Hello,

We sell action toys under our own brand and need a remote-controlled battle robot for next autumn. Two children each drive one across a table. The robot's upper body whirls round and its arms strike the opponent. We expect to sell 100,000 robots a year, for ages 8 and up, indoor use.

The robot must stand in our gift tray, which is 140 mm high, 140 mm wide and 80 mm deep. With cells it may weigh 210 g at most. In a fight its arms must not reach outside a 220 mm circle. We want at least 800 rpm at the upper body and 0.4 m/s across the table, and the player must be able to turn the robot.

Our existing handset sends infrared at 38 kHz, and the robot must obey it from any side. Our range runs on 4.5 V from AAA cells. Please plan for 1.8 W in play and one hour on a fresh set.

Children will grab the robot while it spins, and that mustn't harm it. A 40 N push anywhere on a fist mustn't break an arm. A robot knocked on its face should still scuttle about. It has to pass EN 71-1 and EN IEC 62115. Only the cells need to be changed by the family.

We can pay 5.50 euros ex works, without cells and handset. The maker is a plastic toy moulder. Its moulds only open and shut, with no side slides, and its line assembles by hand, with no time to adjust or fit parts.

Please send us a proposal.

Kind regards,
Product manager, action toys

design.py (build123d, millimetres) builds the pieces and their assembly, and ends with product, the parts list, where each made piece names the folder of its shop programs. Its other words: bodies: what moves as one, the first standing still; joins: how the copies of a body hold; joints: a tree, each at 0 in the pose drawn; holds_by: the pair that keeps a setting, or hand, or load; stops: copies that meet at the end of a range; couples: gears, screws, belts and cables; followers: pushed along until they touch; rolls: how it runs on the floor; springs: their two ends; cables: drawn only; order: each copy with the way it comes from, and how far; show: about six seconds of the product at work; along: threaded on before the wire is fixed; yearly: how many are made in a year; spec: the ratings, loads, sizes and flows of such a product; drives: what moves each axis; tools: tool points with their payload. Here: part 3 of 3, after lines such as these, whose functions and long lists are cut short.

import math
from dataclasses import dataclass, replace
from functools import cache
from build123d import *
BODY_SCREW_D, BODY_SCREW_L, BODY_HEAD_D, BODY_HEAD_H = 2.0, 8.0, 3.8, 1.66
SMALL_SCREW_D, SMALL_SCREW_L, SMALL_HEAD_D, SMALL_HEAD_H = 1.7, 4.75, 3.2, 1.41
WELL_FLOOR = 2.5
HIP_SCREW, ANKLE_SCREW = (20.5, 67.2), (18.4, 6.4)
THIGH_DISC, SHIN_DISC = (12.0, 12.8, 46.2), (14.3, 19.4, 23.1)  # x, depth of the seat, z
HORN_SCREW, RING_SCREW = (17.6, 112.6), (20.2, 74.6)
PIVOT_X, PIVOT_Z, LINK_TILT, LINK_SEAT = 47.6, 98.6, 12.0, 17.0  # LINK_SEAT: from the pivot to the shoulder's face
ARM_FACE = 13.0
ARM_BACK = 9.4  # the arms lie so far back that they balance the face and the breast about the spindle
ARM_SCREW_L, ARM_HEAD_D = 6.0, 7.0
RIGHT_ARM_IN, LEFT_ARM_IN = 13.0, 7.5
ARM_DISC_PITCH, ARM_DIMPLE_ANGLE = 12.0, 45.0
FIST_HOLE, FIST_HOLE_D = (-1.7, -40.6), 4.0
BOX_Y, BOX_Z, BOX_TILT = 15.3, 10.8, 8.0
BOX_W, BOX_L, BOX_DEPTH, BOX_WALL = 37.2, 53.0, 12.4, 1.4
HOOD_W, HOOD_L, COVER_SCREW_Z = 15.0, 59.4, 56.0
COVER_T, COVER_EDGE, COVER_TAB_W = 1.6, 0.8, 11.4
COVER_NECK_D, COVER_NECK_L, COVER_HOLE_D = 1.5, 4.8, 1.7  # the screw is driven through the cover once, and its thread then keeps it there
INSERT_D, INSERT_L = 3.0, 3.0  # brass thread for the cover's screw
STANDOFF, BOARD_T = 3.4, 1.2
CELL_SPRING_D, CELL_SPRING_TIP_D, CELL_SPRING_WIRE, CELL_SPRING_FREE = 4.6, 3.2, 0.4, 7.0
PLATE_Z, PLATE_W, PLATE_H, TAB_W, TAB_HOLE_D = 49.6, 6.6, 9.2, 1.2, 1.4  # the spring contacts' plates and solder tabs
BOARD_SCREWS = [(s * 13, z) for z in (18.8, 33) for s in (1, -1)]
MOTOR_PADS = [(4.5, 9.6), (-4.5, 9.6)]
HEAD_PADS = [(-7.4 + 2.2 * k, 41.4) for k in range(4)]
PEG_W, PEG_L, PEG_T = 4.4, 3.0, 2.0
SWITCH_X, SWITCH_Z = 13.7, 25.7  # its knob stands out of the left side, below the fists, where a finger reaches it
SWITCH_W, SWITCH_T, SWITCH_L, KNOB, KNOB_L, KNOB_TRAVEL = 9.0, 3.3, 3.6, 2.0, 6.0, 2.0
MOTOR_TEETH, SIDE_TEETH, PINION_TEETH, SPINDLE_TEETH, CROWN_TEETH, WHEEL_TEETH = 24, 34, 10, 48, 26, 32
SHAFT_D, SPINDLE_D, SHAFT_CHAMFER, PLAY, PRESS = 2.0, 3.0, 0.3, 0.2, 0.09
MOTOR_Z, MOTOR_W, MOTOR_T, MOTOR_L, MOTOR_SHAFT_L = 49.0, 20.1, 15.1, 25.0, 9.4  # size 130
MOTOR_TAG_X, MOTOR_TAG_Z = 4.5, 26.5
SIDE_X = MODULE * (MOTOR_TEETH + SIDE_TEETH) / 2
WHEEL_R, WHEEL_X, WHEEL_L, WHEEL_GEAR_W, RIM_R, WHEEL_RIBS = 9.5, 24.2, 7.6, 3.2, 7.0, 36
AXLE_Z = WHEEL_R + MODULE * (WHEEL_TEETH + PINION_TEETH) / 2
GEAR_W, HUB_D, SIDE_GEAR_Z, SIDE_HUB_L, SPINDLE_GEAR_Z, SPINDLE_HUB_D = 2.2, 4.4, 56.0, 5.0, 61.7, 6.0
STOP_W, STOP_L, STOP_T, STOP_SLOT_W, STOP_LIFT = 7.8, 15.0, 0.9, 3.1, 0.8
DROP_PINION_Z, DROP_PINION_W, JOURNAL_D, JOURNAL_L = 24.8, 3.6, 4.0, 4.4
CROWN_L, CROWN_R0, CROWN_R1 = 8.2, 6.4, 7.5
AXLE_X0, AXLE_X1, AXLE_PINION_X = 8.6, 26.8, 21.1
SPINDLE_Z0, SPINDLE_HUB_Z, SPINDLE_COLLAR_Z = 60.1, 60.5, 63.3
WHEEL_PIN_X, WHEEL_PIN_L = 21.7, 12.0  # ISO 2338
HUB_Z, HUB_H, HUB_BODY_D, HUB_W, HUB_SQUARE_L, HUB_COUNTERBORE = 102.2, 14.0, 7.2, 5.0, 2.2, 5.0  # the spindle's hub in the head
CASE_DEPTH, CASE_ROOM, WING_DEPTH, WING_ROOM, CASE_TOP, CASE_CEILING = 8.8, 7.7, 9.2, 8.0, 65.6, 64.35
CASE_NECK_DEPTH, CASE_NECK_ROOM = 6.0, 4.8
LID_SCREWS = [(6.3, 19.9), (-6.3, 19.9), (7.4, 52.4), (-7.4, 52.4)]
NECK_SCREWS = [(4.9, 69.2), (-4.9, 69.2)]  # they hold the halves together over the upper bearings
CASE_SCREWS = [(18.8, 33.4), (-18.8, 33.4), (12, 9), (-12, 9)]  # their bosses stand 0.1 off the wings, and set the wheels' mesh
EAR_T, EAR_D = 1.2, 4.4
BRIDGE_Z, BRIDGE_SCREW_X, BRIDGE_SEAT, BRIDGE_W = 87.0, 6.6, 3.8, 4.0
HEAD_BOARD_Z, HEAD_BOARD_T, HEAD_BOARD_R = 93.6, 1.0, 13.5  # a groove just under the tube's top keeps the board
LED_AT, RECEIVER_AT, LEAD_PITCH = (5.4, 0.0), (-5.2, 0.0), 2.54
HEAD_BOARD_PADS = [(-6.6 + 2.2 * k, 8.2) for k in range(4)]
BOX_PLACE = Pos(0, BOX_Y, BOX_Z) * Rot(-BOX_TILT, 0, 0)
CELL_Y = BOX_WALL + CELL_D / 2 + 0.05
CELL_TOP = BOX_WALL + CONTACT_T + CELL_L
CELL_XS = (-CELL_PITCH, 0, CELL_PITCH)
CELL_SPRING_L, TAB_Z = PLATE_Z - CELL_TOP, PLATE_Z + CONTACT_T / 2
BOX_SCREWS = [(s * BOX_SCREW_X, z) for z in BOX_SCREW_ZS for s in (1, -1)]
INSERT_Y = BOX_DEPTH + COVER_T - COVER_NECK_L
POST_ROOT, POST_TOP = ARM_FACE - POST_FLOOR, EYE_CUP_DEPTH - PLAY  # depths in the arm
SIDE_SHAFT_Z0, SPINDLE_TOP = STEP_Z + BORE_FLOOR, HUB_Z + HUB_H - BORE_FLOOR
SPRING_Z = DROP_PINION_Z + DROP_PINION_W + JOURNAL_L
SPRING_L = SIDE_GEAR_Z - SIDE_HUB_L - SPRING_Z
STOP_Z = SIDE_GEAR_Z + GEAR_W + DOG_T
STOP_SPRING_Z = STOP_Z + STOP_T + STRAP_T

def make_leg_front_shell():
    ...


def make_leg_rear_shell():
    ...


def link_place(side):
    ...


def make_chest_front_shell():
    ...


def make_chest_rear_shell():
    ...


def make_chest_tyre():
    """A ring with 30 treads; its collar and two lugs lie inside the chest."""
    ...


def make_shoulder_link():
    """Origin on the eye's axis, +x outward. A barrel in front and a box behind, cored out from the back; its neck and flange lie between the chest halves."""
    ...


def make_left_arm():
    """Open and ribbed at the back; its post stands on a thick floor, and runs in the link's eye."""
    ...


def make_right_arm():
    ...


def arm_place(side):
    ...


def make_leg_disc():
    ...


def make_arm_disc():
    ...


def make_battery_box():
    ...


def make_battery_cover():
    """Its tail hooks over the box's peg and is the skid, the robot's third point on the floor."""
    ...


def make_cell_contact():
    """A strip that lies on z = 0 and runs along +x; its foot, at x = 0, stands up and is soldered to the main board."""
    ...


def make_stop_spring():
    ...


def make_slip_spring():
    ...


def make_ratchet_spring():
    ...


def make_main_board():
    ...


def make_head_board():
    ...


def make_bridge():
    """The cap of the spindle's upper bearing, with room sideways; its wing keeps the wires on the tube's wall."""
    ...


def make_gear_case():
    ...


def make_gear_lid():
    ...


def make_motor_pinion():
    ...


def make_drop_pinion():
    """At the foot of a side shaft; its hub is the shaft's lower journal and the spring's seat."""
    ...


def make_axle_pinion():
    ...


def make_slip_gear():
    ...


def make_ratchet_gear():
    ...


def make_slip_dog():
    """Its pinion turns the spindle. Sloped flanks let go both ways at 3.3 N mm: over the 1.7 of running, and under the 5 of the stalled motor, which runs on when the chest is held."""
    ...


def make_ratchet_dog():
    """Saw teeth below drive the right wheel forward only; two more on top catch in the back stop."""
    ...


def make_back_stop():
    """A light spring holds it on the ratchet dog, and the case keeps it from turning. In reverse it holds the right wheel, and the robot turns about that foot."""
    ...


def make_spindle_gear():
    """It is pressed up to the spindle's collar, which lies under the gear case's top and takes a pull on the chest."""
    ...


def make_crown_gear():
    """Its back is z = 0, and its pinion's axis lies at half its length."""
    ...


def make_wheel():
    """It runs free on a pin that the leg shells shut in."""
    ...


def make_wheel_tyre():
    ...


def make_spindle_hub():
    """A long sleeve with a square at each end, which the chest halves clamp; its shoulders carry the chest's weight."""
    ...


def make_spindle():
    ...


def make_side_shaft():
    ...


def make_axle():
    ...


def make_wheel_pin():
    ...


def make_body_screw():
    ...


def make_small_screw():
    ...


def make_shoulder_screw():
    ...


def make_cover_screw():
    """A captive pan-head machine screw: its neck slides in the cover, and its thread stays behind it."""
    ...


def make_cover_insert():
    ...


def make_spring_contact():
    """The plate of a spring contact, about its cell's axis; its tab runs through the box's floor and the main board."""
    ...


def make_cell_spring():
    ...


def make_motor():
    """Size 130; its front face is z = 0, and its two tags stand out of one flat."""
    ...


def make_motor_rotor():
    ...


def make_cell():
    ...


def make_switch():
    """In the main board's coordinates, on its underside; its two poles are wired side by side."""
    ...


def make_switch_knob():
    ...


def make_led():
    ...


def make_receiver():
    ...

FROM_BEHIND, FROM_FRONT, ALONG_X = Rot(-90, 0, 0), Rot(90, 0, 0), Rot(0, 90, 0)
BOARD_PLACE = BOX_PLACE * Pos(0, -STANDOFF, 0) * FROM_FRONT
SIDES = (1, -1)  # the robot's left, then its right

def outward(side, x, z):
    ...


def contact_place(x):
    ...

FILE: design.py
if __name__ == "__main__":
    body_screw, small_screw, shoulder_screw, cell, contact, cell_spring = make_body_screw(), make_small_screw(), make_shoulder_screw(), make_cell(), make_cell_contact(), make_cell_spring()
    spring_contact = make_spring_contact()
    leg_disc, arm_disc, link, side_shaft, drop_pinion = make_leg_disc(), make_arm_disc(), make_shoulder_link(), make_side_shaft(), make_drop_pinion()
    axle, crown, axle_pinion, wheel, wheel_tyre, wheel_pin = make_axle(), make_crown_gear(), make_axle_pinion(), make_wheel(), make_wheel_tyre(), make_wheel_pin()
    assembly = Compound(children=[
        Location() * make_leg_front_shell(),  # Leg front shell-1
        Location() * make_leg_rear_shell(),  # Leg rear shell-1
        *[Pos(s * x, -depth, z) * FROM_FRONT * leg_disc for s in SIDES for x, depth, z in (THIGH_DISC, SHIN_DISC)],  # Leg disc
        BOX_PLACE * make_battery_box(),  # Battery box-1
        BOX_PLACE * make_battery_cover(),  # Battery cover-1
        *[contact_place(x) * contact for x in CELL_XS],  # Cell contact
        *[BOX_PLACE * Pos(x, CELL_Y, PLATE_Z) * spring_contact for x in CELL_XS],  # Spring contact
        *[BOX_PLACE * Pos(x, CELL_Y, CELL_TOP) * cell_spring for x in CELL_XS],  # Cell spring
        *[BOX_PLACE * Pos(x, CELL_Y, CELL_TOP) * Rot(180, 0, 0) * cell for x in CELL_XS],  # Cell
        BOARD_PLACE * make_main_board(),  # Main board-1
        BOARD_PLACE * make_switch(),  # Power switch-1
        BOARD_PLACE * make_switch_knob(),  # Switch knob-1
        Pos(0, 0, HEAD_BOARD_Z) * make_head_board(),  # Head board-1
        Pos(*LED_AT, HEAD_BOARD_Z + HEAD_BOARD_T) * make_led(),  # LED-1
        Pos(*RECEIVER_AT, HEAD_BOARD_Z + HEAD_BOARD_T) * make_receiver(),  # Infrared receiver-1
        Pos(0, 0, BRIDGE_Z) * make_bridge(),  # Bridge-1
        Location() * make_gear_case(),  # Gear case-1
        Location() * make_gear_lid(),  # Gear lid-1
        Pos(0, 0, MOTOR_Z) * make_motor(),  # Motor-1
        Pos(0, 0, MOTOR_Z) * make_motor_rotor(),  # Motor rotor-1
        Pos(0, 0, MOTOR_Z + MOTOR_SHAFT_L) * Rot(180, 0, 0) * make_motor_pinion(),  # Motor pinion-1
        *[Pos(s * SIDE_X, 0, SIDE_SHAFT_Z0) * side_shaft for s in SIDES],  # Side shaft
        *[Pos(s * SIDE_X, 0, DROP_PINION_Z) * drop_pinion for s in SIDES],  # Drop pinion
        Pos(SIDE_X, 0, SPRING_Z) * make_slip_spring(),  # Slip spring-1
        Pos(SIDE_X, 0, SIDE_GEAR_Z) * make_slip_gear(),  # Slip gear-1
        Pos(SIDE_X, 0, SIDE_GEAR_Z + GEAR_W) * make_slip_dog(),  # Slip dog-1
        Pos(-SIDE_X, 0, SPRING_Z) * make_ratchet_spring(),  # Ratchet spring-1
        Pos(-SIDE_X, 0, SIDE_GEAR_Z) * make_ratchet_gear(),  # Ratchet gear-1
        Pos(-SIDE_X, 0, SIDE_GEAR_Z + GEAR_W) * make_ratchet_dog(),  # Ratchet dog-1
        Pos(-SIDE_X, 0, STOP_Z) * make_back_stop(),  # Back stop-1
        Pos(-SIDE_X, 0, STOP_SPRING_Z) * make_stop_spring(),  # Stop spring-1
        *[outward(s, AXLE_X0, AXLE_Z) * axle for s in SIDES],  # Axle
        *[Pos(s * SIDE_X - CROWN_L / 2, 0, AXLE_Z) * ALONG_X * crown for s in SIDES],  # Crown gear
        *[outward(s, AXLE_X1, AXLE_Z) * Rot(180, 0, 0) * axle_pinion for s in SIDES],  # Axle pinion
        *[outward(s, WHEEL_X, WHEEL_R) * wheel for s in SIDES],  # Wheel
        *[outward(s, WHEEL_X + WHEEL_GEAR_W, WHEEL_R) * wheel_tyre for s in SIDES],  # Wheel tyre
        *[outward(s, WHEEL_PIN_X, WHEEL_R) * wheel_pin for s in SIDES],  # Wheel pin
        Pos(0, 0, SPINDLE_Z0) * make_spindle(),  # Spindle-1
        Pos(0, 0, SPINDLE_GEAR_Z) * make_spindle_gear(),  # Spindle gear-1
        Pos(0, 0, HUB_Z) * make_spindle_hub(),  # Spindle hub-1
        Location() * make_chest_front_shell(),  # Chest front shell-1
        Location() * make_chest_rear_shell(),  # Chest rear shell-1
        Location() * make_chest_tyre(),  # Chest tyre-1
        *[link_place(s) * link for s in SIDES],  # Shoulder link
        arm_place(1) * make_left_arm(),  # Left arm-1
        arm_place(-1) * make_right_arm(),  # Right arm-1
        *[arm_place(s) * Pos(0, -ARM_FACE, z) * FROM_FRONT * Rot(0, 0, -s * ARM_DIMPLE_ANGLE) * arm_disc for s in SIDES for z in (0, -ARM_DISC_PITCH)],  # Arm disc
        *[Pos(s * PIVOT_X, ARM_BACK - POST_TOP, PIVOT_Z) * FROM_BEHIND * shoulder_screw for s in SIDES],  # Shoulder screw
        *[Pos(s * x, WELL_FLOOR, z) * FROM_BEHIND * body_screw for x, z in (ANKLE_SCREW, HIP_SCREW, RING_SCREW, HORN_SCREW) for s in SIDES],  # Body screw
        BOX_PLACE * Pos(0, BOX_DEPTH + COVER_T, COVER_SCREW_Z) * FROM_BEHIND * make_cover_screw(),  # Cover screw-1

        BOX_PLACE * Pos(0, INSERT_Y, COVER_SCREW_Z) * FROM_BEHIND * make_cover_insert(),  # Cover insert-1
        *[BOARD_PLACE * Pos(x, z, BOARD_T) * small_screw for x, z in BOARD_SCREWS],  # Board screw
        *[BOARD_PLACE * Pos(x, z, EAR_T) * small_screw for x, z in BOX_SCREWS],  # Box screw
        *[Pos(s * BRIDGE_SCREW_X, BRIDGE_SEAT - EAR_T, BRIDGE_Z) * FROM_FRONT * small_screw for s in SIDES],  # Bridge screw
        *[Pos(x, y, z) * FROM_BEHIND * small_screw for y, places in ((CASE_DEPTH, LID_SCREWS), (CASE_NECK_DEPTH, NECK_SCREWS), (0, CASE_SCREWS)) for x, z in places],  # Gearbox screw
    ])


def copies(name, *numbers):
    return [f"{name}-{n}" for n in numbers]


def made(name, material, finish):
    return {name: {"folder": name.lower().replace(" ", "_"), "material": material, "finish": finish}}


def on(place, *point):
    return list((place * Pos(*point)).position)


def put(names, way, travel):
    return {"put": names if isinstance(names, list) else [names], "from": list(way), "travel": travel}


def group(name, first, *steps):
    return {"group": name, "steps": [{"put": first if isinstance(first, list) else [first]}, *steps]}


def hinge(name, at, axis, parent="legs", **more):
    return {"name": name, "type": "hinge", "on": parent, "moves": name, "at": list(at), "axis": list(axis), **more}


def arms(angle):
    return {"left shoulder": LEFT_ARM_IN + angle, "right shoulder": RIGHT_ARM_IN + angle}


def wire(colour, *points):
    return {"d": WIRE_D, "finish": f"{colour} plastic", "through": [["legs", list(at), list(way)] for at, way in points]}


SILVER, LIME, WHITE, NATURAL = "#8d959e plastic", "#a6d83a plastic", "#ece9df plastic", "#e4e4e2 plastic"  # the silver has no carbon black, so that infrared passes the head
UP, DOWN, BACK, FORTH, LEFT, RIGHT = (0, 0, 1), (0, 0, -1), (0, 1, 0), (0, -1, 0), (1, 0, 0), (-1, 0, 0)
BOX_BACK, BOX_UP = (on(Rot(-BOX_TILT, 0, 0), *way) for way in (BACK, UP))
BOX_FORTH, BOX_DOWN = ([-v for v in way] for way in (BOX_BACK, BOX_UP))
MOTOR_NAME = "130 brushed DC motor 4.5 V 10000 rpm, 1.2 mN m rated, 5 mN m at stall, with knurled shaft and suppression capacitor"
SWITCH_NAME = f"miniature right-angle slide switch, 6 V, two poles of 0.5 A, knob {KNOB_L:g} long"
SPRING_CONTACT_NAME = f"AAA battery contact, minus: nickel-plated steel plate with solder tab and clinched conical spring, free length {CELL_SPRING_FREE:g}"
MOTOR_RATED, MOTOR_PEAK, MOTOR_RPM, EFFICIENCY = 0.0012, 0.0035, 6200, 0.8  # on three AAA cells: N m running and stalled, and the running speed
SLIP_TORQUE = 0.0033  # N m at the slip gear: 0.93 N of its spring on the flanks' outer ends, with a friction of 0.2
WAIST_RATIO = SIDE_TEETH / MOTOR_TEETH * SPINDLE_TEETH / PINION_TEETH
ARM_IN_STOP, ARM_OUT_STOP, ARM_CLEAR, ARM_FLYING = 17.1, 97.7, 15.0, 85.0  # from upright
WIRE_D = 0.8
SMALL_SCREW = f"TAPPING {SMALL_SCREW_D}x{SMALL_SCREW_L}"
BODY_SCREW = f"TAPPING {BODY_SCREW_D:g}x{BODY_SCREW_L:g}"


def head_wire(k, colour):
    """From the main board, through the hood's window into the tube, and behind the bridge's wing up to the head board."""
    x, behind_wing = -3.6 + 1.3 * k, (-11.6 + 0.6 * k, 4.8 + 1.0 * k)
    return wire(colour, (on(BOARD_PLACE, *HEAD_PADS[k], BOARD_T), BOX_FORTH), ((x - 1.4, 14.8, 59), UP), ((x - 1, 14.6, 66), (0, -0.3, 1)), ((x - 2, 9 + 0.7 * k, 73), (-0.3, -0.2, 1)),
                ((*behind_wing, BRIDGE_Z - 3), UP), ((*behind_wing, BRIDGE_Z + 3.2 - 0.8 * k), (0.2, 0, 1)), ((*HEAD_BOARD_PADS[k], HEAD_BOARD_Z), (0.6, 0, 1)))


def motor_wire(k, colour):
    """Its loop lies on the gear lid, and is long enough to solder with the leg shells laid foot to foot."""
    side, y = SIDES[k], CASE_DEPTH + 1.4
    return wire(colour, (on(BOARD_PLACE, *MOTOR_PADS[k], BOARD_T), (side / 2, -1, 1)), ((side * 9.6, y + 0.6, 28), UP), ((side * 10.4, y + 0.6, 44), UP), ((side * 7.4, y + 0.6, 47), (-side, 0, 0)),
                ((side * MOTOR_TAG_X, y + 0.6, 44), DOWN), ((side * MOTOR_TAG_X, y, 31), DOWN), ((side * MOTOR_TAG_X, MOTOR_T / 2 + 2, MOTOR_TAG_Z), (0, -0.4, -1)))


def side_steps(n, name, kind, *more):
    return group(name, f"Side shaft-{n}", put(f"{kind} dog-1", UP, 10), put(f"{kind} gear-1", DOWN, 40), put(f"{kind} spring-1", DOWN, 30), put(f"Drop pinion-{n}", DOWN, 12), *more)


product = {
    "name": "Remote-control spinning battle robot toy",
    "yearly": 100000,
    "pieces": {
        **made("Leg front shell", "ABS", SILVER), **made("Leg rear shell", "ABS", SILVER), **made("Battery box", "ABS", SILVER), **made("Battery cover", "ABS", SILVER),
        **made("Chest front shell", "ABS", SILVER), **made("Chest rear shell", "ABS", SILVER), **made("Left arm", "ABS", SILVER), **made("Right arm", "ABS", SILVER),
        **made("Leg disc", "ABS", LIME), **made("Arm disc", "ABS", LIME), **made("Chest tyre", "TPE", "#0a9be8 plastic"), **made("Shoulder link", "PA6", NATURAL),
        **made("Gear case", "acetal (POM)", WHITE), **made("Gear lid", "acetal (POM)", WHITE), **made("Bridge", "acetal (POM)", WHITE),
        **made("Motor pinion", "PA6", NATURAL), **made("Slip gear", "acetal (POM)", NATURAL), **made("Ratchet gear", "acetal (POM)", NATURAL),
        **made("Slip dog", "PA6", NATURAL), **made("Ratchet dog", "PA6", NATURAL), **made("Drop pinion", "PA6", NATURAL), **made("Axle pinion", "PA6", NATURAL),
        **made("Crown gear", "acetal (POM)", NATURAL), **made("Spindle gear", "acetal (POM)", NATURAL), **made("Spindle hub", "acetal (POM)", NATURAL),
        **made("Back stop", "acetal (POM)", NATURAL), **made("Wheel", "acetal (POM)", NATURAL), **made("Wheel tyre", "TPE", "#d8d8d4 plastic"),
        **made("Spindle", "bolt steel 23MnB4", "nickel"), **made("Side shaft", "cold-heading steel C10C", "nickel"), **made("Axle", "cold-heading steel C10C", "nickel"),
        **made("Slip spring", "stainless steel 304", "stainless steel"), **made("Ratchet spring", "stainless steel 304", "stainless steel"),
        **made("Stop spring", "stainless steel 304", "stainless steel"), **made("Cell contact", "brass C260", "nickel"),
        **made("Main board", "FR4", "#1d7a45 plastic"), **made("Head board", "FR4", "#1d7a45 plastic"),
        "Motor": {"bought": MOTOR_NAME, "material": "steel", "finish": "zinc steel", "grams": 16},
        "Motor rotor": {"bought": MOTOR_NAME, "material": "steel", "finish": "steel", "grams": 0.9},
        "Power switch": {"bought": SWITCH_NAME, "material": "steel", "finish": "nickel", "grams": 0.4},
        "Switch knob": {"bought": SWITCH_NAME, "material": "PA6", "finish": "black plastic", "grams": 0.02},
        "LED": {"bought": "3 mm red LED 2 V 20 mA", "material": "epoxy", "finish": "#d8202a plastic", "grams": 0.1},
        "Infrared receiver": {"bought": "infrared receiver module 38 kHz 2.7 to 5.5 V, top-looking 5 mm dome over three leads", "material": "epoxy", "finish": "black plastic", "grams": 0.3},
        "Cell": {"bought": "CELL AAA"},
        "Spring contact": {"bought": SPRING_CONTACT_NAME, "material": "steel", "finish": "nickel", "grams": 0.16},
        "Cell spring": {"bought": SPRING_CONTACT_NAME, "material": "spring steel", "finish": "nickel", "grams": 0.06},
        "Wheel pin": {"bought": f"ISO2338 {SHAFT_D:g}x{WHEEL_PIN_L:g}"},
        "Shoulder screw": {"bought": f"washer-head tapping screw {BODY_SCREW_D:g} x {ARM_SCREW_L:g}, head {ARM_HEAD_D:g}", "material": "steel", "finish": "nickel", "grams": 0.3,
                           "threads": [{"male": True, "d": BODY_SCREW_D, "pitch": -0.9, "from": [0, 0, 0], "to": [0, 0, -ARM_SCREW_L]}]},
        "Cover screw": {"bought": f"captive pan-head screw M{BODY_SCREW_D:g} x {BODY_SCREW_L:g}, cross recess, neck {COVER_NECK_D:g}", "material": "steel", "finish": "nickel", "grams": 0.25,
                        "threads": [{"male": True, "d": BODY_SCREW_D, "pitch": 0.4, "from": [0, 0, -COVER_NECK_L], "to": [0, 0, -BODY_SCREW_L]}]},
        "Cover insert": {"bought": f"INSERT M{BODY_SCREW_D:g}x{INSERT_L:g}"},
        "Body screw": {"bought": BODY_SCREW},
        "Board screw": {"bought": SMALL_SCREW}, "Box screw": {"bought": SMALL_SCREW}, "Bridge screw": {"bought": SMALL_SCREW}, "Gearbox screw": {"bought": SMALL_SCREW},
    },
    "bodies": {
        "legs": ["Leg front shell-1"],
        "waist": ["Chest front shell-1", "Chest rear shell-1", "Chest tyre-1", "Spindle-1", "Spindle gear-1", "Spindle hub-1", *copies("Shoulder link", 1, 2), *copies("Body screw", 5, 6, 7, 8)],
        "left shoulder": ["Left arm-1", "Shoulder screw-1", *copies("Arm disc", 1, 2)],
        "right shoulder": ["Right arm-1", "Shoulder screw-2", *copies("Arm disc", 3, 4)],
        "motor": ["Motor rotor-1", "Motor pinion-1"],
        # The slip gear and the ratchet gear run free on their shafts, and are listed as they turn while their teeth hold
        "left shaft": ["Side shaft-1", "Drop pinion-1", "Slip spring-1", "Slip gear-1", "Slip dog-1"],
        "right shaft": ["Side shaft-2", "Drop pinion-2", "Ratchet spring-1", "Ratchet gear-1", "Ratchet dog-1"],
        "left axle": ["Axle-1", "Crown gear-1", "Axle pinion-1"],
        "right axle": ["Axle-2", "Crown gear-2", "Axle pinion-2"],
        "left wheel": ["Wheel-1", "Wheel tyre-1"],
        "right wheel": ["Wheel-2", "Wheel tyre-2"],
        "back stop": ["Back stop-1"],
        "switch": ["Switch knob-1"],
    },
    "joins": [
        *([disc, "Leg front shell-1", "glue"] for disc in copies("Leg disc", 1, 2, 3, 4)),
        *([f"Arm disc-{n}", "Left arm-1" if n < 3 else "Right arm-1", "glue"] for n in (1, 2, 3, 4)),
        *([f"{a}-{n}", f"{b}-{n}", "press"] for n in (1, 2) for a, b in (("Drop pinion", "Side shaft"), ("Crown gear", "Axle"), ("Axle pinion", "Axle"), ("Wheel tyre", "Wheel"))),
        ["Slip dog-1", "Side shaft-1", "press"], ["Ratchet dog-1", "Side shaft-2", "press"], ["Motor pinion-1", "Motor rotor-1", "press"],
        ["Spindle gear-1", "Spindle-1", "press"], ["Spindle hub-1", "Spindle-1", "press"], ["Cover insert-1", "Battery box-1", "press"],
        *([contact, "Main board-1", "solder"] for contact in copies("Cell contact", 1, 2, 3) + copies("Spring contact", 1, 2, 3)),
        ["Power switch-1", "Main board-1", "solder"], ["LED-1", "Head board-1", "solder"], ["Infrared receiver-1", "Head board-1", "solder"],
    ],
    "joints": [
        # Below 70 rpm the arms hang, and twice a turn their fists ride up the hip wedges and over the battery cover; above it the spin holds them clear.
        hinge("waist", (0, 0, BRIDGE_Z), UP),
        hinge("left shoulder", (PIVOT_X, 0, PIVOT_Z), FORTH, "waist", range=[LEFT_ARM_IN - ARM_IN_STOP, LEFT_ARM_IN + ARM_OUT_STOP], holds_by="load"),
        hinge("right shoulder", (-PIVOT_X, 0, PIVOT_Z), BACK, "waist", range=[RIGHT_ARM_IN - ARM_IN_STOP, RIGHT_ARM_IN + ARM_OUT_STOP], holds_by="load"),
        hinge("motor", (0, 0, MOTOR_Z), UP),
        hinge("left shaft", (SIDE_X, 0, SPRING_Z), UP), hinge("right shaft", (-SIDE_X, 0, SPRING_Z), UP),
        hinge("left axle", (SIDE_X, 0, AXLE_Z), LEFT), hinge("right axle", (-SIDE_X, 0, AXLE_Z), LEFT),
        hinge("left wheel", (WHEEL_X + WHEEL_L / 2, 0, WHEEL_R), LEFT), hinge("right wheel", (-WHEEL_X - WHEEL_L / 2, 0, WHEEL_R), LEFT),
        {"name": "back stop", "type": "slide", "on": "legs", "moves": "back stop", "at": [-SIDE_X, 0, STOP_Z], "axis": list(UP), "range": [0, STOP_LIFT]},
        {"name": "switch", "type": "slide", "on": "legs", "moves": "switch", "at": on(BOARD_PLACE, SWITCH_X, SWITCH_Z, -SWITCH_T / 2), "axis": BOX_DOWN, "range": [0, KNOB_TRAVEL],
         "holds_by": ["Power switch-1", "Switch knob-1"]},
    ],
    "stops": [
        # The first two hold while the chest faces forward; at other angles an arm meets the body elsewhere
        {"joint": "left shoulder", "at": LEFT_ARM_IN - ARM_IN_STOP, "between": ["Left arm-1", "Leg rear shell-1"]},
        {"joint": "right shoulder", "at": RIGHT_ARM_IN - ARM_IN_STOP, "between": ["Right arm-1", "Leg rear shell-1"]},
        {"joint": "left shoulder", "at": LEFT_ARM_IN + ARM_OUT_STOP, "between": ["Left arm-1", "Shoulder link-1"]},
        {"joint": "right shoulder", "at": RIGHT_ARM_IN + ARM_OUT_STOP, "between": ["Right arm-1", "Shoulder link-2"]},
    ],
    # These hold going forward. In reverse the ratchet slips and the right shaft stands, and a strike slips the left clutch
    "couples": [
        {"follows": "left shaft", "drive": "waist", "ratio": -SPINDLE_TEETH / PINION_TEETH, "between": ["Slip dog-1", "Spindle gear-1"]},
        {"follows": "motor", "drive": "left shaft", "ratio": -SIDE_TEETH / MOTOR_TEETH, "between": ["Motor pinion-1", "Slip gear-1"]},
        {"follows": "right shaft", "drive": "motor", "ratio": -MOTOR_TEETH / SIDE_TEETH, "between": ["Ratchet gear-1", "Motor pinion-1"]},
        *({"follows": f"{side} axle", "drive": f"{side} shaft", "ratio": PINION_TEETH / CROWN_TEETH, "between": [f"Crown gear-{n}", f"Drop pinion-{n}"]} for n, side in ((1, "left"), (2, "right"))),
        *({"follows": f"{side} wheel", "drive": f"{side} axle", "ratio": -PINION_TEETH / WHEEL_TEETH, "between": [f"Wheel-{n}", f"Axle pinion-{n}"]} for n, side in ((1, "left"), (2, "right"))),
    ],
    "followers": [{"joint": "back stop", "between": ["Back stop-1", "Ratchet dog-1"], "toward": -1}],  # it rides over the teeth going forward, and locks them in reverse
    # The one motor turns the wheels too, through the couples, and they take their share of these torques; the peak is what the slip clutch passes
    "drives": [{"joint": "waist", "by": ["Motor-1", "Motor rotor-1"], "rated": round(MOTOR_RATED * WAIST_RATIO * EFFICIENCY, 4),
                "peak": round(min(MOTOR_PEAK * WAIST_RATIO * EFFICIENCY, SLIP_TORQUE * SPINDLE_TEETH / PINION_TEETH * math.sqrt(EFFICIENCY)), 4),
                "speed": round(MOTOR_RPM * 6 / WAIST_RATIO, -2)}],
    "tools": [{"on": arm, "at": on(arm_place(s), s * FIST_HOLE[0], -ARM_FACE / 2, FIST_HOLE[1]), "payload_kg": 0} for s, arm in zip(SIDES, ("Left arm-1", "Right arm-1"))],
    "rolls": {"along": list(FORTH), "wheels": [["left wheel", "Wheel tyre-1"], ["right wheel", "Wheel tyre-2"]], "driven_by": "left wheel"},
    "springs": [
        # The first two press from the drop pinion on the free side gear, and give 0.6 when its teeth slip
        {"copy": "Slip spring-1", "from": ["left shaft", [SIDE_X, 0, SPRING_Z]], "to": ["left shaft", [SIDE_X, 0, SPRING_Z + SPRING_L]]},
        {"copy": "Ratchet spring-1", "from": ["right shaft", [-SIDE_X, 0, SPRING_Z]], "to": ["right shaft", [-SIDE_X, 0, SPRING_Z + SPRING_L]]},
        {"copy": "Stop spring-1", "from": ["back stop", [-SIDE_X, 0, STOP_SPRING_Z]], "to": ["legs", [-SIDE_X, 0, CASE_CEILING]]},
        *({"copy": f"Cell spring-{n}", "from": ["legs", on(BOX_PLACE, x, CELL_Y, CELL_TOP)], "to": ["legs", on(BOX_PLACE, x, CELL_Y, CELL_TOP + CELL_SPRING_L)]} for n, x in enumerate(CELL_XS, 1)),
    ],
    # One rail: three AAA cells, put in series by the main board's copper, give 4.5 V, 0.4 A running and 1 A at stall, through the fuse, the slide switch and the reverse-polarity guard Q1.
    # Motor: the H-bridge U2 on the main board, by the blue and the green wire.
    # U1 is to ramp it up and down over a second, so that the chest's reaction doesn't slew the legs, and to stop it when the infrared signal ends
    # or after three seconds above 0.6 A, read over a 0.2 ohm shunt under U2; its program and the handset are left out
    # Head board: red 4.5 V and black ground, 10 mA; yellow from the receiver to the controller U1; blue from U1 to the LED.
    "cables": [motor_wire(0, "green"), motor_wire(1, "blue"), *(head_wire(k, colour) for k, colour in enumerate(("blue", "yellow", "black", "red")))],
    # The gear case and the front shell lie open side up, and each shaft is laid into its half bearings. Gears and bearings are greased, and the wires soldered, before the legs close
    "order": [
        group("motor", ["Motor-1", "Motor rotor-1"], put("Motor pinion-1", UP, 10)),
        side_steps(1, "left shaft", "Slip"), side_steps(2, "right shaft", "Ratchet", put("Back stop-1", UP, 8), put("Stop spring-1", UP, 8)),
        group("left axle", "Axle-1", put("Crown gear-1", RIGHT, 12), put("Axle pinion-1", LEFT, 8)),
        group("right axle", "Axle-2", put("Crown gear-2", LEFT, 12), put("Axle pinion-2", RIGHT, 8)),
        group("spindle", "Spindle-1", put("Spindle gear-1", DOWN, 6), put("Spindle hub-1", UP, 16)),
        group("left wheel", "Wheel-1", put("Wheel pin-1", LEFT, 14), put("Wheel tyre-1", LEFT, 8)),
        group("right wheel", "Wheel-2", put("Wheel pin-2", RIGHT, 14), put("Wheel tyre-2", RIGHT, 8)),
        group("gearbox", "Gear case-1", *(put(f"@{name}", BACK, 30) for name in ("motor", "left axle", "right axle", "left shaft", "right shaft", "spindle")),
              put("Gear lid-1", BACK, 25), put(copies("Gearbox screw", 1, 2, 3, 4, 5, 6), BACK, 10)),
        group("main board", "Main board-1", put(["Power switch-1", "Switch knob-1"], BOX_BACK, 6)),
        group("battery box", "Battery box-1", put("Cover insert-1", BOX_FORTH, 10), *(put([f"Spring contact-{n}", f"Cell spring-{n}"], BOX_BACK, 20) for n in (1, 2, 3)),
              put("@main board", BOX_FORTH, 10), put(copies("Board screw", 1, 2, 3, 4), BOX_FORTH, 10), put(copies("Cell contact", 1, 2, 3), BOX_FORTH, 20)),
        group("head board", "Head board-1", put(["LED-1", "Infrared receiver-1"], UP, 6)),
        group("back", "Leg rear shell-1", put("@battery box", BOX_BACK, 25), put(copies("Box screw", 1, 2, 3, 4), BOX_FORTH, 25),
              put("@head board", FORTH, 30), put("Bridge-1", FORTH, 10), put(copies("Bridge screw", 1, 2), FORTH, 10)),
        group("left arm", "Left arm-1", put(copies("Arm disc", 1, 2), FORTH, 6)), group("right arm", "Right arm-1", put(copies("Arm disc", 3, 4), FORTH, 6)),
        {"put": ["Leg front shell-1"]}, put(copies("Leg disc", 1, 2, 3, 4), FORTH, 8),
        put("@left wheel", BACK, 20), put("@right wheel", BACK, 20), put("@gearbox", BACK, 25), put(copies("Gearbox screw", 7, 8, 9, 10), BACK, 20),
        put("@back", BACK, 35), put(copies("Body screw", 1, 2, 3, 4), BACK, 30),
        put("Chest tyre-1", UP, 45), put("Chest front shell-1", FORTH, 40), put(copies("Shoulder link", 1, 2), BACK, 15), put("Chest rear shell-1", BACK, 45), put(copies("Body screw", 5, 6, 7, 8), BACK, 30),
        put("@left arm", FORTH, 25), put("@right arm", FORTH, 25), put(copies("Shoulder screw", 1, 2), BACK, 15),
        put(copies("Cell", 1, 2, 3), BOX_BACK, 20),
        {"put": ["Battery cover-1"], "path": [[(PEG_L + 0.4) * v for v in BOX_DOWN], [15 * v for v in BOX_BACK]]}, put("Cover screw-1", BOX_BACK, 12),
    ],
    "show": [
        {"move": {"waist": 35, **arms(ARM_CLEAR)}, "seconds": 0.5},
        {"move": {"waist": 360, **arms(ARM_FLYING)}, "seconds": 1.2, "steady": True},
        {"move": {"waist": 1440}, "seconds": 2.6, "steady": True},
        {"move": {"waist": 1765, **arms(ARM_CLEAR)}, "seconds": 1.2, "steady": True},
        {"move": {"waist": 1800, "left shoulder": 0, "right shoulder": 0}, "seconds": 0.5},
    ],
    "spec": {"grams": 145, "volts": 4.5, "watts": 1.8, "run_hours": 1, "use": "toy, indoor"},
}
